People who train at home want one machine for walking, climbing and striding, with arms and legs sharing the work. They differ in height and fitness, so each must be able to lengthen or shorten the stride while moving, without stopping to adjust anything. We need an elliptical exercise machine with a motor-driven incline, adjustable resistance and a touch screen for classes. Incline and resistance must also change without letting go of the handles.

It stands in a dry room, runs about an hour a day and is pedalled in both directions. Two people must be able to roll it to another room. It plugs into a household outlet. We plan 10,000 machines a year.

| Need | Target or limit |
|---|---|
| Heaviest user | 150 kg, all on one pedal anywhere in the stride; nothing yields, the machine stays on its feet |
| Longest stride | at least 600 mm |
| Incline | at least 6° of powered travel; holds its setting without power |
| Resistance at 60 pedal turns a minute | from 20 W or less to 150 W or more |
| Sideways gap between the pedals, and from pedals to any cover beside them | at least 20 mm |
| Size with pedals near mid-stride | 1,800 long × 900 wide × 2,000 mm high |
| Length swept in use | at most 2,600 mm |
| Mass | at most 155 kg |
| Screen | at least 14 inches |
| Supply | 120 V, 60 Hz, earthed three-pin outlet (NEMA 5-15); at most 250 W |

# The design

**What one heavy foot does**

A 150 kg user puts 1,470 N on one pedal. I design for 1,670 N, which leaves a tenth in hand. The hard case is the whole load at the back of the stride, where the levers are longest. It loads the crank, tries to lift the front of the frame and tries to tip the machine backwards.

**A stride that the user chooses**

A pedal carried straight on a crank needs a 300 mm throw for a 600 mm stride, and the stride is then fixed. I separate the two motions. A crank of 100 mm throw gives the rise and fall. Each pedal arm hangs at its front from a swinging leg, and rests on a crank roller through a belt slung under the arm. Pushing forward or back rolls the belt over the roller.

A rigid curved track could replace the belt, but it would run steel on steel under nearly 4 kN in a living room. The belt is 60 × 5 mm polyurethane with aramid cords. Its anchors stand 495 mm either side of its middle. Away from the middle the belt lifts the arm, so the user's weight brings the pedal back. A slack strap under the roller keeps the arm from being lifted off, and comes taut about 100 mm from either anchor to brake the stride. Dogs at the leg's pivot stop it at 2° and 52° from plumb.

**Keeping the feet close together**

One central drive housing would need only one set of covers. At 144 mm wide, with 20 mm gaps and 176 mm pedals, it would put the feet 360 mm apart. I put the drive outside the feet, in two towers, and the feet stand 220 mm apart. The crank then has to span the machine: a cranked web joins two pins in the middle, and a bracket on each pin leads back to a stub shaft in its tower.

**Sizing the load path**

- Roller: the foot acts 1,271 mm behind the arm's axle and the roller 935 mm behind it at mid-stride, so it carries 1,670 × 1,271 / 935 = 2,270 N. At the back that distance falls to 540 mm and the load rises to 3,930 N.
- Belt: at its 5° slope the pull is 2,270 / (2 sin 5°) = 13 kN. At the back it is about 14 kN. The belt breaks at 60 kN, or at about 49 where the clamp's holes cut its cords.
- Arm: 70 × 40 × 5 mm tube in S355. At the front anchor, 14 kN on a 112 mm lever plus 2,260 N on 440 mm give 2,560 N·m. Divided by 11,200 mm³, with the belt's thrust added, that is about 240 MPa against 355.
- Knee: two 6204 bearings 56 mm apart, with the arm 95 mm to one side. The worse one sees 2,260 × (95 + 28) / 56 = 5.0 kN from the upright load alone, against 6.5 kN static.

The crank web is 64 × 20 mm S355, and pins and stubs are 42CrMo4. Rollers have 6205 ball bearings and towers 6305, as they turn for an hour a day. The tower housings are 72 mm across and fit within the 80 mm columns. The leg pivots only rock, so they have sintered bronze bushes.

**Resistance without contact**

A flywheel needs speed to feel smooth and to brake well. A single belt stage of 13:1 onto a 55 mm pulley would need a large pulley over 700 mm across, which would reach below the floor from a crank axis 274 mm high. Two stages of 200 to 55 mm give 3.64² = 13.2:1, and the flywheel turns on the crank's own axis. At 60 turns a minute its 240 mm rim runs at 10 m/s.

Five magnets on a swinging band brake an aluminium ring on that rim by eddy currents. A small worm-gear motor closes the gap to 2 mm and holds it there. One bolt tightens both belts; the flywheel belt is elastic and takes up differences in length.

**Tilting the frame, not the base**

Jacking up the front of the base by 6° over the 1,115 mm between its feet takes a 117 mm stroke, and lifts the levelled feet off the floor. Instead the towers pivot on the base, and one actuator acts on a 380 mm lever: 50 mm of stroke gives 7.5°. With the user at the back, 681 mm behind the pivot, it is pulled by 1,670 × 681 / 380 = 2,990 N, before the frame's weight is taken off. It is rated for 3,000 N. Its screw locks itself.

**Controls and mains**

A 16 inch touch display sits on a tilting yoke above the upright. A thumb switch in each grip sets incline or resistance. Actuator, display, fan and brake motor take 70 + 25 + 3 + 3 = 101 W from a 150 W enclosed supply. The earthed cord passes a two-pole switch in a closed box at the front.

**Making 10,000 a year**

- Frame, base, legs and arms: sawn or bent steel tube, welded in jigs and powder coated. Ball-bearing seats in welded parts are bored after welding, since the heat would pull them out of round.
- Thick plates and the crank web are laser cut, and the web is then bent; thin brackets are stamped.
- Shafts, rollers and housings are turned. The flywheel is sand cast and turned.
- Covers, pedals and large pulleys are injection moulded, which asks for even walls of about 2 to 4 mm, draft, and covers split so that each half leaves its mould.

Bearings, belts, motors, supply, display and fasteners are bought in standard sizes.

**Order of assembly**

Join base and stabilizer, then fit feet and wheels. Set the frame on its pivot and pin the actuator. Fit stubs, flywheel, idler and belts, then the crank with its rollers, then brake, electrics and shields. Bolt on the upright, hang legs and arms, lay the belts over the rollers, pass the straps under them and clamp both. Pedals, handlebars, covers and console follow.

**Check against the brief**

- User load: to be tested. I estimate up to 300 MPa in the post wall at the leg pivot, against 355. The load may stand anywhere in the stride. With the two bearings of a tower 41 mm apart, the worst one sees about 7.6 kN in normal striding and 9.3 kN with the whole 1,670 N at the very back. A 6205 is good for only 7.8 kN and would have no margin there even at 1,470 N, so the towers have 6305 bearings, good for about 11 kN. A knee bearing sees about 5.2 kN in the same pose, as the roller also pushes the arm forward. That is more than the 5.0 kN of a 6004, so the knees have 6204, good for about 6.5 kN.
- Life: not shown. An hour a day is 3,600 turns. At mid-stride the design load puts (13,000 × 112 + 600 × 440) / 11,200 = 154 MPa into the arm at each, and a weld across it stands only about 70 for two million. The arm needs a deeper tube, and the welds of crank, legs and posts a fatigue sum, before release.
- Staying on its feet: to be tested. The mass centre must lie about 390 mm ahead of the rear feet's back edge. The crank axis is 415 mm ahead, and much of the machine stands further forward. The centre's own place must still be computed.
- Stride: met, about 700 mm against 600 while the crank turns. The dogs allow 729 mm at the arm's axle, measured level. At the pedal that gives about 700 mm when the crank pin moves from front to back during the step; with the crank held still it can fall to about 560 mm. A longer belt and a wider leg swing would lengthen that too, but raise the loads at the back, and your limit is for the longest stride.
- Incline: met, 7.5° against 6°, self-locking.
- Resistance: to be tested; I estimate 14 to 196 W. Heat weakens the brake, so 150 W must hold for an hour; otherwise the ring must be thicker.
- Gaps: met as built, 44 mm between pedals and about 26 mm to the screw heads on the discs in the housings, against 20. Sideways sway is to be tested.
- Size: met, about 1,610 × 803 × 1,820 mm with a grip at its highest, against 1,800 × 900 × 2,000.
- Swept length: met, about 2,340 mm against 2,600 over both ends of stride and incline.
- Mass: about 140 kg against 155, to be weighed. The stiff crank, arms and posts make it heavy.
- Screen: met, 16 inches against 14.
- Supply: met, 150 W output against the 250 W that may be drawn, which leaves room for losses.
- Moving: the rear wheels touch down once the front handle is about 420 mm above the floor. The effort is to be tested. Doorways must be over 803 mm wide, which is still to be asked of you.

Other trade-offs: there is no freewheel, so the brake works in both directions, but the flywheel carries the pedals on after the user stops pushing. Raising the resistance slows them sooner, and a label on the console warns the user to let them stop before stepping off; how long that takes is to be tested. If it is long, the controller must close the brake by itself. A stamp on a pedal with the flywheel at rest makes the crank belt slip, which protects the drive. The stride ends on strap and steel dogs, without rubber buffers; the blow on them has yet to be worked out. The crank web passes under the pedals' inner edges. Pedals set straight on the arms would leave only about 9 mm there under load, by estimate, which could crush a finger; ISO 13854 asks for 25 mm. Each pedal therefore stands on a 20 mm high tube welded along its arm. That leaves about 29 mm, to be measured under load, and makes the step up 20 mm higher.

design.py (build123d, millimetres) builds the pieces and their assembly, and ends with product, the parts list, where each made piece names the folder of its shop programs. Its other words: bodies: what moves as one, the first standing still; joins: how the copies of a body hold; joints: a tree, each at 0 in the pose drawn; holds_by: the pair that keeps a setting, or hand, or load; stops: copies that meet at the end of a range; loops: pins that close a linkage; couples: gears, screws, belts and cables; followers: pushed along until they touch; cables: drawn only; order: each copy with the way it comes from, and how far; show: about six seconds of the product at work; bends: pressed aside as the other moves; in_place: wound, tied or threaded where it sits; carries: the load of its use; yearly: how many are made in a year; spec: the ratings, loads, sizes and flows of such a product. Part 1 of 4:

FILE: design.py
"""Centre-drive elliptical trainer: x runs forward, y to the user's left, z up."""
from collections import namedtuple
from math import acos, asin, atan2, cos, degrees, hypot, radians, sin, tan

from build123d import *


SIDES = (1, -1)  # copy 1 is on the left, copy 2 on the right
WALL, DRAFT = 3, 1.5  # mouldings
PITCH = {4: 0.7, 5: 0.8, 6: 1, 8: 1.25, 10: 1.5, 20: 2.5}
SUNK_D = 9.2  # for an ISO 10642 M4 head
UP = (Align.CENTER, Align.CENTER, Align.MIN)
X, Y, Z = Vector(1, 0, 0), Vector(0, 1, 0), Vector(0, 0, 1)
Bore = namedtuple("Bore", "at along d depth kind", defaults=["drilled"])  # or "sunk", "reamed", "tapped", "blind" (tapped)
Round = namedtuple("Round", "outer inner", defaults=[()])  # steps (diameter, z where it ends), from z = 0
Cut = namedtuple("Cut", "section start end bevels", defaults=[(0, 0)])  # a length of stock along x


def tube(d, wall): return {"type": "tube", "d": d, "wall": wall}
def box(w, h, wall, r): return {"type": "box", "w": w, "h": h, "wall": wall, "r": r}
def sleeve(d, bore, length): return Round([(d, length)], [(bore, length)])
def sind(angle): return sin(radians(angle))
def cosd(angle): return cos(radians(angle))
def tand(angle): return tan(radians(angle))
def polar(centre, r, angle): return centre[0] + r * cosd(angle), centre[1] + r * sind(angle)
def point(frame, x=0, y=0, z=0): return (frame * Pos(x, y, z)).position
def way(frame, *direction): return point(frame, *direction) - frame.position
def facing(at, way): return Plane(at, z_dir=way).location


def axial(at, y, side):
    """On the axis through at (x, z), y out from the middle, with z pointing outward."""
    return Plane((at[0], side * y, at[1]), x_dir=X, z_dir=Y * side).location


def upright(y):
    """For pieces drawn in side view (x, z), with their own z pointing to the right."""
    return Plane((0, y, 0), x_dir=X, z_dir=-Y).location


FLIP = Rot(180, 0, 0)

# Base and stabilizer
RAIL_Y, RAIL_Z, RAIL_R = 315, 57, 30
BASE_TUBE = tube(2 * RAIL_R, 2.3)
BASE_X, BASE_BEND, JOINT_X = 1235, 165, 526
HANDLE_X, HANDLE_Y, HANDLE_TUBE = 1340, 128, tube(25, 2)
WHEEL, WHEEL_R, WHEEL_W, WHEEL_SLOT, WHEEL_SLOT_END = (-5, RAIL_Z), 40, 26, 28, 42
FOOT_X, FOOT_SCREWS, FOOT_SEAT = 72, (-14, 14), 21
LEVELLER = polar((BASE_X - BASE_BEND, RAIL_Y - BASE_BEND), BASE_BEND, 45)
CROSS_X, CROSS_DIP, CROSS_RISE, CROSS_TUBE = 225, 33, 15, box(25, 50, 2.5, 6)
TILT = (415, RAIL_Z)  # the frame's pivot
JOINT_BOLTS = (462, 500)
COVER_HALF, COVER_R, COVER_FRONT, COVER_SCREW, COVER_JOIN = 45, 495, 885, (844, RAIL_Z), (862, 220)
POWER_SCREW_Y, POWER_FRONT, POWER_HALF, POWER_Z, POWER_TOP = 33, 1297, 47, 42, 96
FLOOR_TOP, FLOOR_T = POWER_Z - 0.3, 3  # a steel floor closes the terminal box from below
SOCKET_Z, CORD_Y, SWITCH_Y, SWITCH_SIZE, CORD_D, RELIEF_D = 64, -20, 20, (19, 12.7), 8, 16  # for a rocker switch and a fixed cord
BASE_PATH = [(JOINT_X, RAIL_Y, 0), (BASE_X, RAIL_Y, 0), (BASE_X, -RAIL_Y, 0), (JOINT_X, -RAIL_Y, 0)], BASE_BEND, BASE_TUBE
HANDLE_PATH = [(x, y, 0) for x, y in ((BASE_X + 20, HANDLE_Y), (HANDLE_X, HANDLE_Y), (HANDLE_X, -HANDLE_Y), (BASE_X + 20, -HANDLE_Y))], 50, HANDLE_TUBE
CROSS_END, CROSS_KNEE = polar((RAIL_Y, 0), 26, 180 + CROSS_RISE), (RAIL_Y - CROSS_DIP / tand(CROSS_RISE), -CROSS_DIP)
CROSS_PATH = [(0, side * y, z) for side in SIDES for y, z in (CROSS_END, CROSS_KNEE)[::side]], 150, CROSS_TUBE
RAIL = Cut(BASE_TUBE, -18, JOINT_X - 6, (20, 0))  # its tips stay 5 inside the wheel's rim
SPIGOT_X, SPIGOT = 580, Round([(55, 57), (54, 140)], [(47, 140)])  # its free end is turned down, so that both enter the rails at once
RAIL_SLEEVE, FOOT_BOSS = sleeve(39.8, 32, 62.6), Round([(19.8, 16)])
BUSH_BORE, BUSH_D, BUSH_FLANGE, BUSH_LIP, BUSH_L = 25.15, 32.09, 38, 3, 25
RIVET_NUTS = {6: (9, 12), 8: (11, 14)}  # diameter and length by thread; the flush lip and the bulge behind the wall are left out

# Frame
CRANK, THROW = (462, 274), 100
TOWER_Y, TOWER_W, COLUMN_LEAN, STRUT_X, STRUT_W = 305, 40, 15, 680, 50
TOWER_IN, TOWER_OUT = TOWER_Y - TOWER_W / 2, TOWER_Y + TOWER_W / 2
BEAM_X, BEAM_Z, BEAM_SLOPE, BEAM_W, BEAM_H, CHEEK_T = 490, 137, 6, 50, 30, 20  # the slope clears the rail when the frame is down
BEAM_IN, BEAM_OUT = TOWER_Y - BEAM_W / 2, TOWER_Y + BEAM_W / 2
BEAM_AT = Pos(BEAM_X, 0, BEAM_Z) * Rot(0, -BEAM_SLOPE, 0)
SEAM, SEAM_SLOPE = (434, 566), 9  # where the shields meet their caps
DECK = Pos(SEAM[0], 0, SEAM[1]) * Rot(0, -SEAM_SLOPE, 0)
PLATE_T, PLATE_X, PLATE_SIZE = 8, 160, (270, 110, 20)
PLATE_BOLTS = [(x, y) for x in (55, 255) for y in (-40, 40)]
LIFT_LOW, LIFT_HIGH, LIFT_STROKE, LUG_T = (790, 120), (752, 378), 50, 8  # the frame stands at its highest, and tilts 7.5 degrees down
LIFT_PIN_D, LIFT_BUSH_D, LIFT_PIN_L = 12, 14, 25
LIFT_L = hypot(LIFT_HIGH[0] - LIFT_LOW[0], LIFT_HIGH[1] - LIFT_LOW[1])
LIFT = Pos(LIFT_LOW[0], RAIL_Y, LIFT_LOW[1]) * Rot(0, degrees(atan2(LIFT_HIGH[0] - LIFT_LOW[0], LIFT_HIGH[1] - LIFT_LOW[1])), 0)


def on_beam(x, above=0):
    return x, BEAM_Z + above + (x - BEAM_X) * tand(BEAM_SLOPE)


def tower_tube(stock, at, lean):
    """A tube that leans through at, from the top of the beam to the underside of the tower plate."""
    seats = (BEAM_AT, BEAM_H / 2, BEAM_SLOPE), (DECK, -1.5 * PLATE_T, SEAM_SLOPE)
    start, end = ((z - point(frame.inverse(), at[0], 0, at[1]).Z) / cosd(lean + slope) for frame, z, slope in seats)
    return Cut(stock, start, end, (-lean - BEAM_SLOPE, -lean - SEAM_SLOPE))


COLUMN_AT = Pos(CRANK[0], 0, CRANK[1]) * Rot(0, COLUMN_LEAN - 90, 0)
STRUT_AT = Pos(STRUT_X, 0, 0) * Rot(0, -90, 0)
COLUMN, STRUT = tower_tube(box(TOWER_W, 80, 3, 5), CRANK, COLUMN_LEAN), tower_tube(box(TOWER_W, STRUT_W, 3, 5), (STRUT_X, 0), 0)
BEAM, STRUT_SLEEVE, TENSION_SLEEVE = Cut(box(BEAM_W, BEAM_H, 3, 5), -145, 225), Cut(tube(20, 3.5), 0, TOWER_W), Cut(tube(16, 3), 0, STRUT_W)
FRAME_TUBE = Cut(tube(40, 4), CHEEK_T - BEAM_IN, BEAM_IN - CHEEK_T)

# Crank and drive: seats for 6305 (25 x 62 x 17), 6205 (25 x 52 x 15), 6204 (20 x 47 x 14) and 6004 (20 x 42 x 12) bearings
TOWER_BEARING, LARGE_BEARING, KNEE_BEARING, SMALL_BEARING, TIGHT = (62, 17), (52, 15), (47, 14), (42, 12), 0.02  # outside and width; N7
ARM_Y, ROLLER_R, ROLLER_L = 110, 30, 132
WEB_T, WEB_W, WEB_Y, WEB_KNEE, WEB_BEND = 20, 64, 26, 46, 45
BRACKET_Y, BRACKET_T, BRACKET_W, PIN_FLATS = 231, 25, 44, 18
SLOT_PLAY, SLOT_ROOT, SLOT_R = 0.1, 16, 7  # where a bracket takes the pin's flats
PIN_Y, ROLLER_Y, FLANGE_Y, FLANGE_T = WEB_Y - WEB_T / 2, ARM_Y - ROLLER_L / 2, BRACKET_Y + BRACKET_T, 8
HOUSING_Y, HOUSING_L, FLYWHEEL_Y, FLYWHEEL_L = TOWER_IN - 13, TOWER_W + 18, 332, 48
FLYWHEEL_R, FLYWHEEL_W, RIM_T = 120, 26, 3
LARGE_R, SMALL_R, PULLEY_WEB, PULLEY_PCD, PILOT_D, CENTRES = 100, 27.5, 4, 84, 30, 178  # for belts 787 long
Rim = namedtuple("Rim", "ribs start width")  # from the face of the pulley's flange
CRANK_RIM, IDLER_RIM = Rim(10, -7, 26), Rim(6, 0, 18)
RIB_PITCH, RIB_DEPTH, RIB_ROOT, RIB_ANGLE = 2.34, 2, 0.5, 40  # PJ belt grooves
IDLER, IDLER_PIVOT, IDLER_L, TENSION_Y = polar(CRANK, CENTRES, 50), (STRUT_X, 310), 60, 303
PULLEY_YS = (FLANGE_Y + FLANGE_T, FLYWHEEL_Y + FLYWHEEL_L - IDLER_RIM.width - 1)
BELT_YS = [y + rim.start + rim.width / 2 for y, rim in zip(PULLEY_YS, (CRANK_RIM, IDLER_RIM))]
SMALL_Y = PULLEY_YS[0] + CRANK_RIM.start - 1
SMALL_L = TOWER_IN - SMALL_Y
WEB_PATH = [(-THROW - WEB_W / 2, -WEB_Y), (-WEB_KNEE, -WEB_Y, WEB_BEND), (WEB_KNEE, WEB_Y, WEB_BEND), (THROW + WEB_W / 2, WEB_Y)], WEB_T, WEB_W


def housing(d, length, bearing, shoulder=3):
    seat, width = bearing
    return Round([(d, length)], [(seat - TIGHT, width), (seat - shoulder, length - width), (seat - TIGHT, length)])


def spacer(bore, length, bearing):
    """Between the inner rings in a housing of that length, so that neither press nor end screw acts through the balls."""
    return sleeve(bore + 5, bore + 0.4, length - 2 * bearing[1])


CRANK_HOUSING, ROLLER = housing(72, HOUSING_L, TOWER_BEARING, 5), housing(2 * ROLLER_R, ROLLER_L, LARGE_BEARING)
IDLER_HOUSING = housing(55, IDLER_L, SMALL_BEARING, 7)
CRANK_SPACER, PIN_SPACER = spacer(25, HOUSING_L, TOWER_BEARING), spacer(25, ROLLER_L, LARGE_BEARING)
IDLER_SPACER, FLYWHEEL_SPACER = spacer(20, IDLER_L, SMALL_BEARING), spacer(20, FLYWHEEL_L, SMALL_BEARING)
DRAW, SLIDE, WAVE_T = 0.5, 0.02, 1.5  # a shaft ends short of what its screw clamps; play of a sliding seat; room for a wave washer
CRANK_PIN = Round([(31.9, ROLLER_Y - PIN_Y), (25 - SLIDE, FLANGE_Y - PIN_Y)])
ROLLER_SPACER = Cut(tube(30, 2.3), 0, BRACKET_Y - ROLLER_Y - ROLLER_L - WAVE_T)
LEFT_STUB = Round([(PILOT_D, HOUSING_Y - BRACKET_Y), (25, HOUSING_Y + HOUSING_L - BRACKET_Y - DRAW)])
RIGHT_STUB = Round([(PILOT_D, HOUSING_Y - BRACKET_Y), (25, FLYWHEEL_Y - BRACKET_Y), (20, FLYWHEEL_Y + FLYWHEEL_L - BRACKET_Y - DRAW)])
IDLER_END = PULLEY_YS[1] + PULLEY_WEB + 1
IDLER_SHAFT = Round([(PILOT_D, 17), (25, IDLER_END - TOWER_IN - IDLER_L), (20, IDLER_END - SMALL_Y - DRAW)])
KEY_W, KEY_L, KEY_DEPTH, KEYWAY_TO = 6, 18, 3.5, 12.8  # DIN 6885 key
KEY_Z = IDLER_END - SMALL_Y - SMALL_L / 2
SMALL_PULLEY = Round([(2 * SMALL_R, SMALL_L - 2), (25, SMALL_L)], [(20.02, SMALL_L)])
FLYWHEEL = Round([(2 * (FLYWHEEL_R - RIM_T), FLYWHEEL_W), (2 * SMALL_R, FLYWHEEL_L)], housing(0, FLYWHEEL_L, SMALL_BEARING).inner)
FLYWHEEL_RIM = Round([(2 * FLYWHEEL_R, FLYWHEEL_W)], [(2 * (FLYWHEEL_R - RIM_T) - 0.1, FLYWHEEL_W)])
RIM_SCREWS = [Rot(0, 0, a) * facing((FLYWHEEL_R, 0, FLYWHEEL_W / 2), X) for a in (0, 120, 240)]  # they hold the rim when it runs hot
FLYWHEEL_DISH = [(42, FLYWHEEL_W + 3), (52, FLYWHEEL_W - 15, 8), (85, FLYWHEEL_W - 15, 8), (95, FLYWHEEL_W + 3)]
SMALL_GROOVES, HUB_GROOVES = BELT_YS[0] - SMALL_Y, BELT_YS[1] - FLYWHEEL_Y

# Eddy-current brake
MAGNET_GAP, MAGNET_T, MAGNET_ARC, MAGNET_ANGLES = 2, 7, 11, range(-60, -10, 12)
BAND_R, BAND_T, BAND_W, BAND_ANGLES = FLYWHEEL_R + MAGNET_GAP + MAGNET_T, 3, 25, (-86, 3)
BOSS_D, BOSS_L, BRAKE_ANGLE, LINK_ANGLE = 16, 29.8, -78, -5
BRAKE_PIVOT, LINK_PIN = (polar(CRANK, BAND_R + BAND_T + BOSS_D / 2, a) for a in (BRAKE_ANGLE, LINK_ANGLE))
MOTOR, MOTOR_THROW, MOTOR_SCREWS, LINK_Y, LINK_T, MOTOR_T = (STRUT_X, 232), 8, (-38, 38), BEAM_OUT + 30, 2.5, 27
LINK_SLOPE = degrees(atan2(LINK_PIN[1] - MOTOR[1], LINK_PIN[0] - MOTOR[0]))
MOTOR_PIN = polar(MOTOR, MOTOR_THROW, LINK_SLOPE)
LINK_L = hypot(LINK_PIN[0] - MOTOR_PIN[0], LINK_PIN[1] - MOTOR_PIN[1])
PIVOT_BOSS, LINK_BOSS = Round([(BOSS_D, BOSS_L)], [(8, BOSS_L)]), Round([(BOSS_D, BOSS_L)])

# Electrics
PANEL, PANEL_SIZE, PANEL_T, PANEL_SCREWS = (605, 345), (202, 310, 8), 2, [(515, 470), (STRUT_X, 470), (STRUT_X, 290)]
BOARD, BOARD_SIZE, BOARD_T, STANDOFF_L = (595, 435), (100, 80, 3), 1.6, 8
BOARD_HOLES = [(x, y) for x in (-45, 45) for y in (-35, 35)]
SUPPLY, SUPPLY_SIZE, SUPPLY_SCREWS = (595, 285), (97, 159, 30), (-86, 86)
SENSOR_R = 100
PLUGS = {"supply": (-30, 30), "lift": (39, 16), "height": (-42, -13.5), "brake": (38, -3), "reed": (-28, -31), "console": (8, -31)}  # on the board
CABLE_X, CABLE_Y, CABLE_H, EARTH, CLIP = 735, 250, 118, (520, 215), (640, 197)
REED = polar(CRANK, SENSOR_R, 90 - COLUMN_LEAN)
REED_SCREW = polar(CRANK, SENSOR_R + 20, 90 - COLUMN_LEAN)

# Shields
SHIELD_HALF, SKIRT_HALF, SHIELD_EDGE, SKIRT_R, DISC = 72, 60, 18, 507, (472, 212)
SHIELD_OUTLINE = [(219, 40, 168), (586, 40, 168), (768, 435, 60), (736, 690), (485, 690)]
OUTER_SCREWS = [(518, 540, TOWER_OUT), (690, 580, TOWER_OUT), (735, 411, RAIL_Y + LUG_T / 2), (*on_beam(585), BEAM_OUT)]
INNER_SCREWS = [(518, 540, TOWER_IN), (665, 578, TOWER_IN), (718, 377, RAIL_Y - LUG_T / 2), (*on_beam(585), BEAM_IN), (*on_beam(358), BEAM_IN)]
SLOT_X, SLOT_Z, SLOT_TOP, SLOT_SCREWS = (437, 520), 46, 170, [(452, 120), (452, 88)]
SKIRT_HEM = [(250, 11), (702, 42, 130), (860, 378)]  # it clears the floor when the frame is down
DISC_R, DISC_H, DISC_OPENING, HOOK_ANGLES = 168, 12, 120, (10, 130, 250)
RING_R, RING_T, RING_PEGS = (113, 126), 2.5, (70, 190, 310)
INNER_DISC_R, INNER_DISC_Y, INNER_DISC_H = THROW + 24, 250, 25
CAP_L, CAP_H, CAP_TOP, CAP_EDGE, CAP_SPLIT, CAP_NOSE = 315, 75, (45, 293, 62), 20, 250, 42
CAP_PEGS, NOSE_PEG, PEG_D, PEG_HOLE, SQUEEZE = [(75, 0), (200, -42), (200, 42)], (280, 0), 12.5, 17, 0.5

# Upright: u runs forward across the posts, t along them
POST_LEAN, POST_FOOT, POST_L, POST_W, POST_DEPTH, POST_R, POST_CAP_T = 26, 154.5, 772, 50, 100, 20, 4
POST_AT = Pos(point(DECK, POST_FOOT, 0, PLATE_T / 2)) * Rot(0, POST_LEAN, 0)
POST = Cut(box(POST_W, POST_DEPTH, 3, POST_R), 0, POST_L, (-POST_LEAN - SEAM_SLOPE, 0))
PIVOT_U, PIVOT_T, BOW_T, BOW_H, BOW_DEPTH = 72, 731, 903, 30, 60
PIVOT_AT = POST_AT * Pos(PIVOT_U, 0, PIVOT_T)
PIVOT = (PIVOT_AT.position.X, PIVOT_AT.position.Z)
BOW_PATH = [(0, side * RAIL_Y, t) for side in SIDES for t in (POST_L + POST_CAP_T, BOW_T)[::side]], 85, box(BOW_H, BOW_DEPTH, 3, 6)
SLEEVE_Y, SLEEVE_L, HUB_D, DOG_H = 265, 85, 60, 10.5  # two dogs on the sleeve and two on the leg's hub limit its swing
PIVOT_SLEEVE = Round([(HUB_D, DOG_H + SLEEVE_L)], [(42, DOG_H), (32, DOG_H + SLEEVE_L)])
PIVOT_COVER_R, PIVOT_COVER_L, PIVOT_COVER_LIP, PIVOT_SCREW_Z = 40, 106, 18, 16
HOOD_TOP, HOOD_Z, HOOD_HALF, HOOD_DEPTH, HOOD_DRAFT, LINER_HALF, LINER_T = 927, 1262, RAIL_Y + POST_W / 2 + 1.1, 58.6, 0.6, RAIL_Y - POST_W / 2 - 4.7, 850
HOOD_SCREW, LINER_SCREW = (-17, 758), (2, 760)  # (u, t)
LEAD_U, LEAD_T = 22, 788  # where a grip's lead enters the liner
CORNER_RIVETS = [(side * y, t) for side in SIDES for y, t in (polar((230, 795), 78, a) for a in (40, 62))]
TRAY_X, TRAY_Z, TRAY_H, TRAY_SCREWS, TRAY_ARM_Z = 683, 1381, 60, (826, 910), 1418.5
TRAY_ARM = Cut(box(30, 15, 2, 3), 818, POST_AT.position.X + (TRAY_ARM_Z - POST_AT.position.Z) * tand(POST_LEAN) - BOW_DEPTH / 2 / cosd(POST_LEAN), (0, POST_LEAN))

# Console: x across, y up its face, z toward the user
CONSOLE_LEAN, CONSOLE_W, CONSOLE_H, CONSOLE_WALL, FRONT_H, BACK_H = 33, 396, 377, 2.5, 10, 30
SCREEN_W, SCREEN_H, SCREEN_Y, BAND_Y, FAN_Y, FAN_Z, FAN_SCREW_X, SPEAKER_Y = 365, 208, 261, 134, 115, -6.5, 102, 36
CONSOLE_SCREWS = [(x, y) for x in (-178, 178) for y in (85, 142)]
YOKE_Y, YOKE_T, YOKE_HALF, YOKE_SCREWS = 205, 3, 42, [(x, y) for x in (-24, 24) for y in (175, 240)]
HINGE_Y, HINGE_Z, MOUNT_L, MOUNT_T, TILT_STOP_R, CONSOLE_RANGE = 195, -71, 175, 6, 28, (-6, 10)
MOUNT_SEAT = BOW_T + BOW_H / 2
MOUNT_AT = Pos(point(POST_AT, 0, 0, MOUNT_SEAT + MOUNT_T)) * Rot(0, -90, 0)
MOUNT, HINGE_SLEEVE = Cut(box(80, 50, 3, 6), 0, MOUNT_L + 18, (POST_LEAN, 0)), Cut(tube(16, 2.5), -40, 40)
MOUNT_SCREWS = [(u, y) for u in (-15, 15) for y in (-54, 54)]
HINGE = point(MOUNT_AT, MOUNT_L)
CONSOLE = Plane(HINGE, x_dir=-Y, z_dir=(-cosd(CONSOLE_LEAN), 0, sind(CONSOLE_LEAN))).location * Pos(0, -HINGE_Y, -HINGE_Z)
YOKE_X, YOKE_Z = YOKE_HALF + YOKE_T / 2, -BACK_H - YOKE_T / 2
YOKE_PATH = [(-YOKE_X, -102), (-YOKE_X, YOKE_Z, 4.5), (YOKE_X, YOKE_Z, 4.5), (YOKE_X, -102)], YOKE_T, 104

# Legs and handlebars
LEG_Y, LEG_L, LEG_ANGLE, LEG_SWING = 205, 968, {1: 25.5, -1: 21.5}, (2, 52)
HUB_Y, AXLE_Y, LEG_BOSS_L, BOSS_R, LEG_COVER_R, SOCKET_R, END_PLAY = 165, 185, 70, 27.5, 46, 20, 0.3
HUB_L = SLEEVE_Y - 1.5 - HUB_Y
LEG_HUB = Round([(HUB_D, HUB_L)], [(40, HUB_L)])
LEG_AXLE = Round([(39.9, SLEEVE_Y - BUSH_LIP - END_PLAY - AXLE_Y), (24.94, SLEEVE_Y + SLEEVE_L + BUSH_LIP + END_PLAY - AXLE_Y)])
LEG_BOSS = housing(2 * BOSS_R, LEG_BOSS_L, KNEE_BEARING, 5)
KNEE_SPACER = spacer(20, LEG_BOSS_L, KNEE_BEARING)
LEG_TUBE, SOCKET_FROM, SOCKET = Cut(tube(50, 2), 17, LEG_L - 14), 20, sleeve(2 * SOCKET_R, 32.5, 85)  # bored for the coated bar
BAR_RISE, BAR_SPLAY, BAR_LEAN, BAR_REACH, BAR_TURN, BAR_BEND, BAR_FROM, BAR_BOLTS = 33, 8, 3, 560, 126.5, 155, 36, (58, 86)
BAR_PLUG = Round([(26.7, 60)])  # takes the bolts that draw the bar against its socket
GRIP_FROM, GRIP_L, GRIP_R = 337, 360, 21.5
KEYPAD, ROCKER, KEYPAD_BORE, LEAD_X, LEAD_HOLE = (44, 30), (32, 18), 22, 109, 5  # the lead leaves the bar under its collar

GRIP_HEAD = Plane((0, 0, GRIP_L), z_dir=(-sind(35), 0, cosd(35)), x_dir=(cosd(35), 0, sind(35)))
BAR_END = polar((BAR_REACH, 0), GRIP_FROM + GRIP_L - 32, BAR_TURN)
BAR_PATH = [(BAR_FROM, 0, 0), (BAR_REACH, 0, 0), (BAR_END[0], 0, BAR_END[1])], BAR_BEND, tube(32, 2.5)
COLLAR_FROM, COLLAR_L = 52, 64

# Pedal arms: x forward from the front axle, z up from the tube's middle
ARM_W, ARM_H, ARM_AXLE_Y, ARM_SWING = 70, 40, 68, {1: (-32, 18), -1: (-16, 34)}
ARM = Cut(box(ARM_W, ARM_H, 5, 7), -1460, -18)

LEG_IN, LEG_OUT = LEG_Y - LEG_BOSS_L / 2, LEG_Y + LEG_BOSS_L / 2
ARM_AXLE = Round([(2 * BOSS_R, LEG_IN - 5 - ARM_AXLE_Y), (25, LEG_IN - ARM_AXLE_Y), (20 - SLIDE, LEG_OUT - ARM_AXLE_Y - DRAW)])
SPAN_X, SPAN, NOSE_Z, NOSE_R, ANCHOR_T, CLAMP_T = -935, 495, -94, 14, 6, 6
GLIDE_T, GLIDE_W, GLIDE_SLOPE, GLIDE_R, STRAP_T, STRAP_W, STRAP_SLOPE = 5, 60, 5, 800, 2, 50, -8
# About 100 from either anchor the strap comes taut round the roller and brakes the stride; belt and strap are drawn in one shape
CLAMP_TOP, CLAMP_SCREWS = -21, [(0, z) for z in (-36, -57, -78)]  # (y, z): in one line, so that all three holes cut the same cords


def slung(offset, slope, radius):
    """The middle of a band that wraps both anchors, offset outside them."""
    x, r = SPAN + offset, NOSE_R + offset
    z = NOSE_Z - r * tand(45 + slope / 2)
    return [(-x, CLAMP_TOP), (-x, z, r), (0, z + x * tand(slope), radius), (x, z, r), (x, CLAMP_TOP)]


GLIDE_PATH = slung(GLIDE_T / 2, GLIDE_SLOPE, GLIDE_R), GLIDE_T, GLIDE_W
STRAP_PATH = slung(GLIDE_T + STRAP_T / 2, STRAP_SLOPE, 2600), STRAP_T, STRAP_W
ANCHOR_X, ANCHOR_Z = SPAN - ANCHOR_T / 2, NOSE_Z - (NOSE_R - ANCHOR_T / 2) * tand(67.5)
ANCHOR_TIP = -ARM_H / 2 - ANCHOR_T / 2 * cosd(45)
ANCHOR_PATH = [(ANCHOR_X, -ARM_H / 2), (ANCHOR_X, ANCHOR_Z, NOSE_R - ANCHOR_T / 2), (ANCHOR_X + ANCHOR_Z - ANCHOR_TIP, ANCHOR_TIP)], ANCHOR_T, GLIDE_W
PEDAL_X, PEDAL_HALF, TREAD_Z, PEDAL_PLATES, PEDAL_PLATE_T, PEDAL_SCREW_Y = (-1520, -1022), 88, 42, (-1410, -1130), 4, 58
PEDAL_RISE = 20  # keeps the pedals a finger's width above the crank web; they are drawn as if they lay on the arm
PEDAL_RISER = Cut(box(60, PEDAL_RISE, 2, 3), ARM.start, PEDAL_X[1] - 20)
BELT_COVER_HALF, BELT_COVER_Z, JOIN_SEAT = 45, -110, -25  # the covers end above the belt's running face, out of the roller's way
BeltCover = namedtuple("BeltCover", "outline keep panel mouth arm_screws join_screws")
REAR_COVER = BeltCover([(-1490, BELT_COVER_Z, 28), (-1280, BELT_COVER_Z), (-1280, 50), (-1490, 50)], [(-1500, -120), (-1414, -120), (-1306, 18, 10), (-1500, 18)],
                       [(-1435, 30), (-1430, -92, 10), (-1280, -92), (-1280, 30)], (-1440, -1280), [(-1350, 0)], [(-1402, -68), (-1472, -6)])
FRONT_COVER = BeltCover([(-640, BELT_COVER_Z), (-374, BELT_COVER_Z, 28), (-374, 50), (-640, 50)], [(-600, 14, 12), (-428, -140), (-364, -140), (-364, 14)],
                        [(-640, -90), (-405, -90, 10), (-400, 30), (-640, 30)], (-640, -430), [(-548, 0), (-420, 0)], [(-392, -60)])


def leg_at(side):
    return Pos(PIVOT[0], side * LEG_Y, PIVOT[1]) * Rot(0, -LEG_ANGLE[side], 0)


def knee(side):
    """The axle between leg and pedal arm, as (x, z)."""
    return polar(PIVOT, LEG_L, LEG_ANGLE[side] - 90)


def pin_at(side):
    return CRANK[0], CRANK[1] + side * THROW


def arm_at(side):
    """The arm hangs from its leg, and its glide belt lies on the roller."""
    x, z = (a - b for a, b in zip(pin_at(side), knee(side)))
    crown = GLIDE_PATH[0][2][1] - GLIDE_R / cosd(GLIDE_SLOPE)
    a, b, c = hypot(x, z), hypot(SPAN_X, crown), GLIDE_R - GLIDE_T / 2 - ROLLER_R
    pitch = atan2(-z, -x) + acos((a * a + b * b - c * c) / (2 * a * b)) - atan2(-crown, -SPAN_X)
    return Pos(knee(side)[0], side * ARM_Y, knee(side)[1]) * Rot(0, -degrees(pitch), 0)


def socket_at(side):
    return leg_at(side) * Rot(0, BAR_RISE, 0) * Rot(0, 0, 180 - side * BAR_SPLAY)


def bar_at(side):
    return socket_at(side) * Rot(side * BAR_LEAN, 0, 0)


def hub_at(side):
    return Pos(PIVOT[0], 0, PIVOT[1]) * Rot(0, POST_LEAN + sum(LEG_SWING) / 2 - LEG_ANGLE[side], 0) * axial((0, 0), HUB_Y, side)


def axle_at(side):
    return hub_at(side) * Pos(0, 0, AXLE_Y - HUB_Y)


def sleeve_at(side):
    return PIVOT_AT * axial((0, 0), SLEEVE_Y - DOG_H, side)


def crank_at(y, side):
    """On the crank's axis, with y toward that side's pin."""
    return axial(CRANK, y, side) * Rot(0, 0, 180)


# Drilled holes
# The covers' M4 screws take 2.5 threads or more in the tube walls
def across(frame, at, half, d, kind="tapped", walls=SIDES):
    """A hole in the side walls of a tube, at a place (x, z) of the product."""
    x, _, z = point(frame.inverse(), at[0], 0, at[1])
    return [Bore((x, wall * half, z), -Y * wall, d, 9, kind) for wall in walls]


def ends(shape, *threads):
    """Blind threads in the ends of a turned piece; 0 leaves an end plain."""
    return [Bore((0, 0, z), way, d, 2 * d + 2, "blind") for z, way, d in zip((0, shape.outer[-1][1]), (Z, -Z), threads) if d]


def clamp_holes(x, depth, sides=SIDES):
    return [Bore((side * x, y, z), -X * side, 11, depth) for side in sides for y, z in CLAMP_SCREWS]


def hood_depth(t):
    return HOOD_DEPTH + (HOOD_TOP - t) * tand(HOOD_DRAFT)


def liner_half(t):
    return LINER_HALF + (LINER_T - t) * tand(DRAFT / 2)


def hood_half(t):
    return HOOD_HALF + (HOOD_TOP - t) * tand(DRAFT / 2)


BASE_HOLES = [*(Bore((BASE_X + RAIL_R, s * HANDLE_Y, 0), -X, 25, 12) for s in SIDES),
              *(Bore((LEVELLER[0], s * LEVELLER[1], -RAIL_R), Z, 20, 9) for s in SIDES),
              *(Bore((COVER_SCREW[0], s * RAIL_Y + w * RAIL_R, 0), -Y * w, 4, 6, "tapped") for s in SIDES for w in SIDES),
              *(Bore((BASE_X, s * POWER_SCREW_Y, RAIL_R), -Z, 4, 6, "tapped") for s in (*SIDES, 0)),
              Bore((BASE_X + RAIL_R, 0, 0), -X, 14, 9), Bore((CABLE_X, RAIL_Y, RAIL_R), -Z, RELIEF_D, 9)]
FRAME_TUBE_HOLES = [Bore((s * CABLE_Y, -20, 0), Y, 14, 8) for s in SIDES]
SPIGOT_HOLES = [Bore((-RAIL_R, 0, SPIGOT_X - x), X, 11, 66) for x in JOINT_BOLTS]
RAIL_HOLES = [Bore((WHEEL[0], RAIL_R, 0), -Y, 10.5, 66), Bore((TILT[0], RAIL_R, 0), -Y, 40, 66),
              *(Bore((x, 0, RAIL_R), -Z, 11, 66) for x in JOINT_BOLTS), *(Bore((FOOT_X + x, 0, -RAIL_R), Z, 4, 6, "tapped") for x in FOOT_SCREWS)]
CROSS_HOLES = [Bore((-26, s * RAIL_Y, 0), X, 2 * RAIL_R, 54) for s in SIDES]
FOOT_BOSS_HOLES = [Bore((0, 0, 16), -Z, 10, 16, "tapped")]
COLUMN_HOLES = [Bore((0, TOWER_W / 2, 0), -Y, 72.2, TOWER_W + 4), *(h for at in (OUTER_SCREWS[0], PANEL_SCREWS[0], REED_SCREW) for h in across(COLUMN_AT, at, TOWER_W / 2, 4))]
STRUT_HOLES = [Bore((IDLER_PIVOT[1], TOWER_W / 2, 0), -Y, 20, TOWER_W + 4), Bore((IDLER[1], TOWER_Y - TENSION_Y, STRUT_W / 2), -Z, 16, STRUT_W + 4),
               *(h for at in (OUTER_SCREWS[1], INNER_SCREWS[1], *PANEL_SCREWS[1:], *((STRUT_X, MOTOR[1] + z) for z in MOTOR_SCREWS)) for h in across(STRUT_AT, at, TOWER_W / 2, 4))]
BEAM_HOLES = [*(h for at in INNER_SCREWS[3:] for h in across(BEAM_AT, at, BEAM_W / 2, 4)), *across(BEAM_AT, BRAKE_PIVOT, BEAM_W / 2, RIVET_NUTS[6][0], "drilled", [-1])]
CHEEK_HOLES = [Bore((*at, CHEEK_T), -Z, d, CHEEK_T, "tapped") for at, d in ((TILT, 20), *((at, 4) for at in SLOT_SCREWS))]
TOWER_PLATE_HOLES = [Bore((*at, PLATE_T), -Z, 8, PLATE_T, "tapped") for at in PLATE_BOLTS]
FOOT_PLATE_HOLES = [Bore((*at, PLATE_T), -Z, PEG_HOLE, PLATE_T) for at in (*CAP_PEGS, NOSE_PEG)]
BASE_LUG_HOLES = [Bore((0, 0, LUG_T), -Z, LIFT_BUSH_D, LUG_T, "reamed")]
LIFT_LUG_HOLES = [Bore((*LIFT_HIGH, LUG_T), -Z, LIFT_BUSH_D, LUG_T, "reamed"), *(Bore((*at[:2], LUG_T), -Z, 4, LUG_T, "tapped") for at in (OUTER_SCREWS[2], INNER_SCREWS[2]))]
WEB_HOLES = [Bore((s * THROW, 0, s * WEB_Y + WEB_T / 2), -Z, 32, WEB_T) for s in SIDES]
PIN_HOLES = [Bore((PIN_FLATS / 2, 0, BRACKET_Y + BRACKET_T / 2 - PIN_Y), -X, 12.5, PIN_FLATS)]
BRACKET_HOLES = [Bore((BRACKET_W / 2, THROW, BRACKET_T / 2), -X, 12.5, BRACKET_W)]
PULLEY_BOLTS = [polar((0, 0), PULLEY_PCD / 2, a) for a in (45, 135, 225, 315)]
FLANGE_HOLES = [Bore((*at, FLANGE_T), -Z, 6, FLANGE_T, "tapped") for at in PULLEY_BOLTS]
RIM_HOLES, FLYWHEEL_HOLES = ([Bore(point(at, z=-z), -way(at, 0, 0, 1), *hole) for at in RIM_SCREWS] for z, hole in ((0, (4.5, 4, "sunk")), (RIM_T, (4, 9, "blind"))))
LEFT_STUB_HOLES, RIGHT_STUB_HOLES, IDLER_SHAFT_HOLES = ends(LEFT_STUB, 8, 10), ends(RIGHT_STUB, 8, 8), ends(IDLER_SHAFT, 0, 8)
IDLER_HOUSING_HOLES = [Bore((27.5, 0, TENSION_Y - TOWER_IN), -X, 8, 16, "tapped")]
LINK_BOSS_HOLES, ARM_AXLE_HOLES = ends(LINK_BOSS, 0, 5), ends(ARM_AXLE, 8, 8)
PANEL_HOLES = [Bore((*at, PANEL_T), -Z, 4, PANEL_T, "tapped") for at in (*((SUPPLY[0], SUPPLY[1] + z) for z in SUPPLY_SCREWS), EARTH, CLIP)]
POST_HOLES = [Bore((PIVOT_T, POST_W / 2, -PIVOT_U), -Y, HUB_D, POST_W + 4),
              *(Bore((t, w * POST_W / 2, -u), -Y * w, 4, 6, "tapped") for u, t in (HOOD_SCREW, LINER_SCREW) for w in SIDES)]
BOW_HOLES = [*(Bore((u, y, MOUNT_SEAT), -Z, RIVET_NUTS[8][0], 10) for u, y in MOUNT_SCREWS), Bore((0, 0, MOUNT_SEAT), -Z, 20, 12), Bore((0, 0, MOUNT_SEAT - BOW_H), Z, 14, 8)]
SLEEVE_HOLES = [Bore((0, w * HUB_D / 2, DOG_H + PIVOT_SCREW_Z), -Y * w, 4, 8, "blind") for w in SIDES]
TRAY_ARM_HOLES = [Bore((x, 0, 7.5), -Z, 4, 6, "tapped") for x in TRAY_SCREWS]
MOUNT_HOLES = [Bore((MOUNT_L, 40, 0), -Y, 16, 84), Bore((CABLE_H, 0, 25), -Z, 14, 6), *(Bore((MOUNT_L - TILT_STOP_R, w * 40, 0), -Y * w, RIVET_NUTS[6][0], 8) for w in SIDES)]
TILT_STOP = polar((HINGE_Y - YOKE_Y, HINGE_Z), TILT_STOP_R, 180 + CONSOLE_LEAN + sum(CONSOLE_RANGE) / 2)
YOKE_HOLES = [*(Bore((x, y - YOKE_Y, -BACK_H), -Z, 6.6, YOKE_T) for x, y in YOKE_SCREWS),
              *(Bore((w * (YOKE_HALF + YOKE_T), *at), -X * w, d, YOKE_T) for w in SIDES for at, d in (((HINGE_Y - YOKE_Y, HINGE_Z), 10.5), (TILT_STOP, 17.8)))]
LEG_AXLE_HOLES = ends(LEG_AXLE, 4, 10)
LEG_HOLES = [Bore((x, 26, 0), -Y, d, 54) for x, d in ((0, HUB_D), (LEG_L, 2 * BOSS_R))]
HUB_AXIS = Vector(0, cosd(BAR_SPLAY), -sind(BAR_SPLAY))
SOCKET_HOLES = [Bore(HUB_AXIS * 30 - Z * SOCKET_FROM, -HUB_AXIS, HUB_D, 60), *(Bore((0, SOCKET_R, x - SOCKET_FROM), -Y, 9, 8) for x in BAR_BOLTS)]
BAR_PLUG_HOLES = [Bore((0, 14, x - BAR_FROM), -Y, 8, 28, "tapped") for x in BAR_BOLTS]
BAR_HOLES = {s: [*(Bore(Vector(x, 17 * cosd(BAR_LEAN), -17 * s * sind(BAR_LEAN)), Vector(0, -cosd(BAR_LEAN), s * sind(BAR_LEAN)), 9, 38) for x in BAR_BOLTS),
                 Bore((LEAD_X, -17 * s, 0), Y * s, LEAD_HOLE, 6)] for s in SIDES}
ARM_HOLES = [Bore((0, ARM_W / 2, 0), -Y, 2 * BOSS_R, ARM_W + 4), *(h for at in REAR_COVER.arm_screws + FRONT_COVER.arm_screws for h in across(Pos(), at, ARM_W / 2, 4))]
ANCHOR_HOLES = clamp_holes(SPAN, ANCHOR_T, [1])
GLIDE_HOLES, STRAP_HOLES = clamp_holes(SPAN + GLIDE_T, GLIDE_T), clamp_holes(SPAN + GLIDE_T + STRAP_T, STRAP_T)
HOOD_HOLES = [*(Bore((HOOD_SCREW[0], s * (hood_half(HOOD_SCREW[1]) + 0.5), HOOD_SCREW[1]), -Y * s, 4.5, 6) for s in SIDES),
              *(Bore((-hood_depth(t) - 0.5, y, t), X, 5.3, 6) for y, t in CORNER_RIVETS)]
LINER_HOLES = [*(Bore((u, s * (liner_half(t) - 0.5), t), Y * s, 4.5, 6) for s in SIDES for u, t in (HOOD_SCREW, LINER_SCREW)),
               *(Bore((WALL - hood_depth(t), y, t), X, 4.2, 6) for y, t in CORNER_RIVETS), *(Bore((LEAD_U, s * (liner_half(LEAD_T) - 0.5), LEAD_T), Y * s, 6, 6) for s in SIDES)]


# Shapes that several pieces share
def rounded(corners):
    """A face through corners (x, y) or (x, y, radius)."""
    with BuildSketch() as sketch:
        Polygon(*[c[:2] for c in corners], align=None)
        for x, y, r in (c for c in corners if len(c) == 3):
            fillet(sketch.vertices().sort_by_distance((x, y, 0))[0], r)
    return sketch.face()


def rectangle(x0, x1, y0, y1, *r):
    return rounded([(x0, y0, *r), (x1, y0, *r), (x1, y1, *r), (x0, y1, *r)])


def disc(at, r):
    return Pos(*at) * Face(Wire.make_circle(r))


def prism(face, z0, z1, draft=0):
    """From z0 to z1, narrowing by the draft."""
    with BuildPart() as part:
        with BuildSketch(Plane.XY.offset(z0)):
            add(face)
        extrude(amount=abs(z1 - z0), taper=draft)
    return part.part if z1 > z0 else part.part.mirror(Plane.XY.offset(z0))


def tub(face, height, edge, wall=0, draft=DRAFT):
    """A drafted block with a rounded top edge; with a wall, the room inside it."""
    with BuildPart() as part:
        with BuildSketch():
            add(face)
            offset(amount=-wall, kind=Kind.INTERSECTION) if wall else None
        extrude(amount=height - wall, taper=draft)
        if edge > wall:
            fillet(part.faces().sort_by(Axis.Z)[-1].edges(), edge - wall)
    return part.part


def cone(at, r, z0, z1, draft=1):
    """Of radius r at z0, growing toward z1."""
    wide = r + abs(z1 - z0) * tand(draft)
    plane = Plane((*at[:2], z0), z_dir=Z if z1 > z0 else -Z)
    return Solid.make_cone(r, wide, abs(z1 - z0), plane) if draft else Solid.make_cylinder(r, abs(z1 - z0), plane)


def cut(*shapes):
    for shape in shapes:
        add(shape, mode=Mode.SUBTRACT)


def well(at, seat, face, hole=4.5):
    """A sunk seat for a screw's head, from the outer face down to what it is screwed to."""
    add(cone(at, 6.5, seat, face - 1))
    cut(cone(at, 4.5, seat + 2.5, face + 20), cone(at, hole / 2, seat, seat + 3, 0))


def pilot(at, top, floor):
    """A boss for a 4.2 tapping screw."""
    add(cone(at, 4, top, floor + 1))
    cut(cone(at, 1.7 - (floor - top) * tand(0.5), floor, top, 0.5))


def drill(holes):
    """Threads stand at their major diameter; a blind hole ends in the drill's point."""
    for hole in holes:
        plane, r = Plane(hole.at, z_dir=hole.along), hole.d / 2
        cut(Solid.make_cylinder(r, hole.depth, plane))
        if hole.kind == "sunk":
            cut(Solid.make_cone(SUNK_D / 2, 0, SUNK_D / 2, plane))
        if hole.kind == "blind":
            r, depth = r - PITCH[hole.d] / 2, hole.depth + 3 * PITCH[hole.d]
            cut(Solid.make_cylinder(r, depth, plane), Solid.make_cone(r, 0, r / tand(59), plane.offset(depth)))


def section(stock):
    with BuildSketch() as sketch:
        for wall, mode in ((0, Mode.ADD), (stock["wall"], Mode.SUBTRACT)):
            if stock["type"] == "tube":
                Circle(stock["d"] / 2 - wall, mode=mode)
            else:
                RectangleRounded(stock["w"] - 2 * wall, stock["h"] - 2 * wall, stock["r"] - wall, mode=mode)
    return sketch.face()

def sawn(length, holes=()):
    with BuildPart() as part:
        with BuildSketch(Plane.YZ.offset(length.start - 100)):
            add(section(length.section))
        extrude(amount=length.end - length.start + 200)
        for x, bevel, keep in zip((length.start, length.end), length.bevels, (Keep.TOP, Keep.BOTTOM)):
            split(bisect_by=Plane((x, 0, 0), z_dir=(1, 0, -tand(bevel))), keep=keep)
        drill(holes)
    return part.part


def bent(path, holes=()):
    corners, radius, stock = [Vector(c) for c in path[0]], *path[1:]
    heading, onward = corners[1] - corners[0], corners[2] - corners[1]
    with BuildPart() as part:
        with BuildLine():
            FilletPolyline(*corners, radius=radius)
        with BuildSketch(Plane(corners[0], x_dir=heading.cross(onward).cross(heading), z_dir=heading)):
            add(section(stock))
        sweep()
        drill(holes)
    return part.part

def turned(shape, holes=(), edge=0.5):
    with BuildPart() as part:
        for steps, mode in ((shape.outer, Mode.ADD), (shape.inner, Mode.SUBTRACT)):
            for (d, end), (_, start) in zip(steps, [(0, 0), *steps]):
                with Locations((0, 0, start)):
                    Cylinder(d / 2, end - start, align=UP, mode=mode)
        if edge:
            faces = part.faces().filter_by(Plane.XY).sort_by(Axis.Z)
            chamfer(faces[0].edges() + faces[-1].edges(), edge)
        drill(holes)
    return part.part


def strip(path, holes=()):
    """A bent strip: the corners (x, z, radius) of its middle line, its thickness and its width along y."""
    corners, thickness, width = path
    points, flanks = [Vector(c[:2]) for c in corners], []
    ways = [(b - a).normalized() for a, b in zip(points, points[1:])]
    for side in (thickness / 2, -thickness / 2):
        flank = []
        for corner, at, a, b in zip(corners, points, [ways[0], *ways], [*ways, ways[-1]]):
            at += Z.cross(a + b) * (side / (1 + a.dot(b)))
            flank.append((at.X, at.Y, *(r - side * (1 if a.cross(b).Z > 0 else -1) for r in corner[2:])))
        flanks.append(flank)
    with BuildPart() as part:
        with BuildSketch(Plane.XZ):
            add(rounded(flanks[1] + flanks[0][::-1]))
        extrude(amount=width / 2, both=True)
        drill(holes)
    return part.part


def plate(face, thickness, openings=(), holes=()):
    """A flat piece with round openings (x, y, diameter) and drilled holes."""
    with BuildPart() as part:
        with BuildSketch():
            add(face)
            for x, y, d in openings:
                with Locations((x, y)):
                    Circle(d / 2, mode=Mode.SUBTRACT)
        extrude(amount=thickness)
        drill(holes)
    return part.part


def revolved(corners):
    with BuildPart() as part:
        with BuildSketch(Plane.XZ):
            add(rounded(corners))
        revolve(axis=Axis.Z)
    return part.part


def groove_places(middle, ribs):
    return [middle + (k - (ribs - 1) / 2) * RIB_PITCH for k in range(ribs)]


def grooves(r, middle, ribs):
    root, mouth = RIB_ROOT / 2, RIB_ROOT / 2 + (RIB_DEPTH + 0.2) * tand(RIB_ANGLE / 2)
    cut(*(revolved([(r - RIB_DEPTH, z - root), (r + 0.2, z - mouth), (r + 0.2, z + mouth), (r - RIB_DEPTH, z + root)]) for z in groove_places(middle, ribs)))


def sector(r0, r1, start, end):
    with BuildSketch() as sketch:
        with BuildLine():
            CenterArc((0, 0), r0, start, end - start)
            CenterArc((0, 0), r1, start, end - start)
            for angle in (start, end):
                Line(polar((0, 0), r0, angle), polar((0, 0), r1, angle))
        make_face()
    return sketch.face()


def about_tilt(r, start, end, *corners):
    """An arc about the frame's pivot, closed by straight lines."""
    with BuildSketch() as sketch:
        with BuildLine():
            CenterArc(TILT, r, start, end - start)
            Polyline(polar(TILT, r, end), *corners, polar(TILT, r, start))
        make_face()
    return sketch.face()


def hull(*circles):
    """The face that wraps two circles (x, y, radius)."""
    (x0, y0, r0), (x1, y1, r1) = circles
    way, spread = degrees(atan2(y1 - y0, x1 - x0)), degrees(acos((r0 - r1) / hypot(x1 - x0, y1 - y0)))
    with BuildSketch() as sketch:
        with BuildLine():
            CenterArc((x0, y0), r0, way + spread, 360 - 2 * spread)
            CenterArc((x1, y1), r1, way - spread, 2 * spread)
            for angle in (way + spread, way - spread):
                Line(polar((x0, y0), r0, angle), polar((x1, y1), r1, angle))
        make_face()
    face = sketch.face()
    return face if face.normal_at().Z > 0 else -face


# Base and stabilizer
def make_base_tube(): return bent(BASE_PATH, BASE_HOLES)
def make_handle(): return bent(HANDLE_PATH)
def make_stabilizer_tube(): return bent(CROSS_PATH, CROSS_HOLES)
def make_spigot(): return turned(SPIGOT, SPIGOT_HOLES)
def make_foot_boss(): return turned(FOOT_BOSS, FOOT_BOSS_HOLES)
def make_rail_sleeve(): return turned(RAIL_SLEEVE)
def make_bush(): return turned(Round([(BUSH_FLANGE, BUSH_LIP), (BUSH_D, BUSH_L)], [(BUSH_BORE, BUSH_L)]), edge=0)


def make_base_lug():
    foot = RAIL_Z + RAIL_R - LIFT_LOW[1]
    return plate(rounded([(-28, foot), (28, foot), (12, 14, 12), (-12, 14, 12)]), LUG_T, holes=BASE_LUG_HOLES)


def make_rail():
    with BuildPart() as part:
        add(sawn(RAIL, RAIL_HOLES))
        with BuildSketch(), Locations((WHEEL_SLOT_END - 60, 0)):
            SlotOverall(120, WHEEL_SLOT)
        extrude(amount=RAIL_R + 1, both=True, mode=Mode.SUBTRACT)
    return part.part


def make_wheel():
    half = WHEEL_W / 2
    with BuildPart() as part:
        add(revolved([(5.15, 0), (WHEEL_R, 0), (WHEEL_R - 0.3, half, 2), (WHEEL_R - 3.3, half), (WHEEL_R - 3.6, 1.5), (8.6, 1.5), (8, 25), (5.4, 25)]))
        with PolarLocations(0, 8):
            add(prism(rectangle(7, WHEEL_R - 2, -1.2, 1.2), 0, half - 1, 1))
        mirror(about=Plane.XY)
    return part.part


def make_rear_foot():
    with BuildPart() as part:
        add(prism(rectangle(-28, 28, -21, 21, 7), RAIL_Z - 20, 0, 4))
        with Locations((0, 0, RAIL_Z)):
            Cylinder(RAIL_R, 80, rotation=(0, 90, 0), mode=Mode.SUBTRACT)
        for x in FOOT_SCREWS:
            cut(cone((x, 0), 5, FOOT_SEAT, -1, 2), cone((x, 0), 2.25, 0, RAIL_Z, 0))
    return part.part


def power_windows(depth):
    w, h = (size / 2 + 0.1 for size in SWITCH_SIZE)
    return [SWITCH_AT * prism(rectangle(-w, w, -h, h), -4, depth - 4), RELIEFS[0] * cone((0, 0), RELIEF_D / 2, -4, depth - 4, 0)]


def make_power_floor():
    rear = BASE_X + RAIL_R * cos(asin((RAIL_Z - FLOOR_TOP) / RAIL_R))
    return plate(rounded([(rear, -POWER_HALF), (POWER_FRONT, -POWER_HALF, 12), (POWER_FRONT, POWER_HALF, 12), (rear, POWER_HALF)]), FLOOR_T)


def make_power_cover():
    with BuildPart() as part:
        for wall, mode in ((0, Mode.ADD), (2, Mode.SUBTRACT)):
            block = Pos(0, 0, POWER_Z) * tub(rectangle(BASE_X - 22, POWER_FRONT, -POWER_HALF, POWER_HALF, 12), POWER_TOP - POWER_Z, 4, wall, 0.6)
            add(block.split(Plane((POWER_FRONT, 0, POWER_TOP - 18), z_dir=(1, 0, 2)).offset(-wall), Keep.BOTTOM), mode=mode)
        with BuildSketch(Plane.XZ):
            with Locations((BASE_X, RAIL_Z)):
                Circle(RAIL_R + 0.5)
            Polygon((BASE_X - 40, 0), (BASE_X + RAIL_R + 3, 0), (BASE_X + RAIL_R + 0.45, RAIL_Z + 1), (BASE_X - 40, RAIL_Z + 1), align=None)
        extrude(amount=50, both=True, mode=Mode.SUBTRACT)
        for side in SIDES:
            well((BASE_X, side * POWER_SCREW_Y), RAIL_Z + RAIL_R, POWER_TOP)
        cut(*power_windows(10))
    return part.part


def base_cover(has_head):
    """Half of the cover that stays on the base and slides inside the shield's skirt."""
    outline = about_tilt(COVER_R, degrees(acos((COVER_FRONT - TILT[0]) / COVER_R)), 55, (600, 0), (COVER_FRONT, 0))
    with BuildPart() as part:
        add(tub(outline, COVER_HALF, 9))
        cut(tub(outline, COVER_HALF, 9, WALL))
        add(prism(rounded([(640, 32), (900, 32), (900, 410), (830, 410), (720, 100)]), 0, 50, 1), mode=Mode.INTERSECT)
        cut(prism(rectangle(860, 910, 0, RAIL_Z + RAIL_R + 2), 0, RAIL_R + 1, 1))
        well(COVER_SCREW, RAIL_R, COVER_HALF)
        well(COVER_JOIN, JOIN_SEAT, COVER_HALF) if has_head else pilot(COVER_JOIN, -JOIN_SEAT, COVER_HALF - WALL)
    return part.part


def make_base_cover_a(): return base_cover(True)
def make_base_cover_b(): return base_cover(False).mirror(Plane.XY)


# Frame
def make_column(): return sawn(COLUMN, COLUMN_HOLES)
def make_strut(): return sawn(STRUT, STRUT_HOLES)
def make_strut_sleeve(): return sawn(STRUT_SLEEVE)
def make_tension_sleeve(): return sawn(TENSION_SLEEVE)
def make_beam(): return sawn(BEAM, BEAM_HOLES)
def make_frame_tube(): return sawn(FRAME_TUBE, FRAME_TUBE_HOLES)
def make_crank_housing(): return turned(CRANK_HOUSING)
def make_cheek(): return plate(rounded([(391, 33, 23), (439, 33, 23), (464, 70, 20), (*on_beam(464, 8), 6), (*on_beam(391, 8), 6)]), CHEEK_T, holes=CHEEK_HOLES)


def deck_outline():
    length, width, r = PLATE_SIZE
    return rectangle(PLATE_X - length / 2, PLATE_X + length / 2, -width / 2, width / 2, r)


def make_tower_plate(): return plate(deck_outline(), PLATE_T, [(POST_FOOT + 15, 0, 24)], TOWER_PLATE_HOLES)


def make_lift_lug():
    x = STRUT_X + STRUT_W / 2
    return plate(rounded([(x, 345), (768, 364, 12), (765, 391, 10), (744, 425, 6), (x, 425)]), LUG_T, holes=LIFT_LUG_HOLES)


def make_panel():
    (x, z), (w, h, r) = PANEL, PANEL_SIZE
    openings = [*((*at, 4.5) for at in PANEL_SCREWS), *((BOARD[0] + a, BOARD[1] + b, 4.2) for a, b in BOARD_HOLES)]
    return plate(rectangle(x - w / 2, x + w / 2 - 10, z - h / 2, z + h / 2, r), PANEL_T, openings, PANEL_HOLES)


def make_control_board():
    w, h, r = BOARD_SIZE
    return plate(rectangle(-w / 2, w / 2, -h / 2, h / 2, r), BOARD_T, [(*at, 3.2) for at in BOARD_HOLES])


# Crank, drive and brake
def make_roller(): return turned(ROLLER)
def make_roller_spacer(): return sawn(ROLLER_SPACER)
def make_crank_spacer(): return turned(CRANK_SPACER)
def make_pin_spacer(): return turned(PIN_SPACER)
def make_idler_spacer(): return turned(IDLER_SPACER)
def make_flywheel_spacer(): return turned(FLYWHEEL_SPACER)
def make_left_stub(): return turned(LEFT_STUB, LEFT_STUB_HOLES)
def make_right_stub(): return turned(RIGHT_STUB, RIGHT_STUB_HOLES)
def make_flange(): return plate(disc((0, 0), 52), FLANGE_T, [(0, 0, 30.3)], FLANGE_HOLES)
def make_idler_housing(): return turned(IDLER_HOUSING, IDLER_HOUSING_HOLES)
def make_idler_arm(): return plate(hull((*IDLER, 39), (*IDLER_PIVOT, 20)), LUG_T, [(*IDLER, 55.3), (*IDLER_PIVOT, 12.5)])
def make_flywheel_rim(): return turned(FLYWHEEL_RIM, RIM_HOLES)
def make_brake_band(): return plate(sector(BAND_R, BAND_R + BAND_T, *BAND_ANGLES), BAND_W)
def make_pivot_boss(): return turned(PIVOT_BOSS)
def make_link_boss(): return turned(LINK_BOSS, LINK_BOSS_HOLES)
def make_brake_link(): return plate(hull((0, 0, 9), (LINK_L, 0, 9)), LINK_T, [(0, 0, 7.3), (LINK_L, 0, 7.3)])


def make_crank_web():
    with BuildPart() as part:
        add(strip(WEB_PATH, WEB_HOLES))
        add(prism(hull((-THROW, 0, WEB_W / 2), (THROW, 0, WEB_W / 2)), -50, 50), mode=Mode.INTERSECT)
    return part.part


def make_crank_pin():
    with BuildPart() as part:
        add(turned(CRANK_PIN, PIN_HOLES))
        with Locations(*[(s * (PIN_FLATS / 2 + 5), 0, BRACKET_Y - PIN_Y) for s in SIDES]):
            Box(10, 30, BRACKET_T, align=UP, mode=Mode.SUBTRACT)
    return part.part
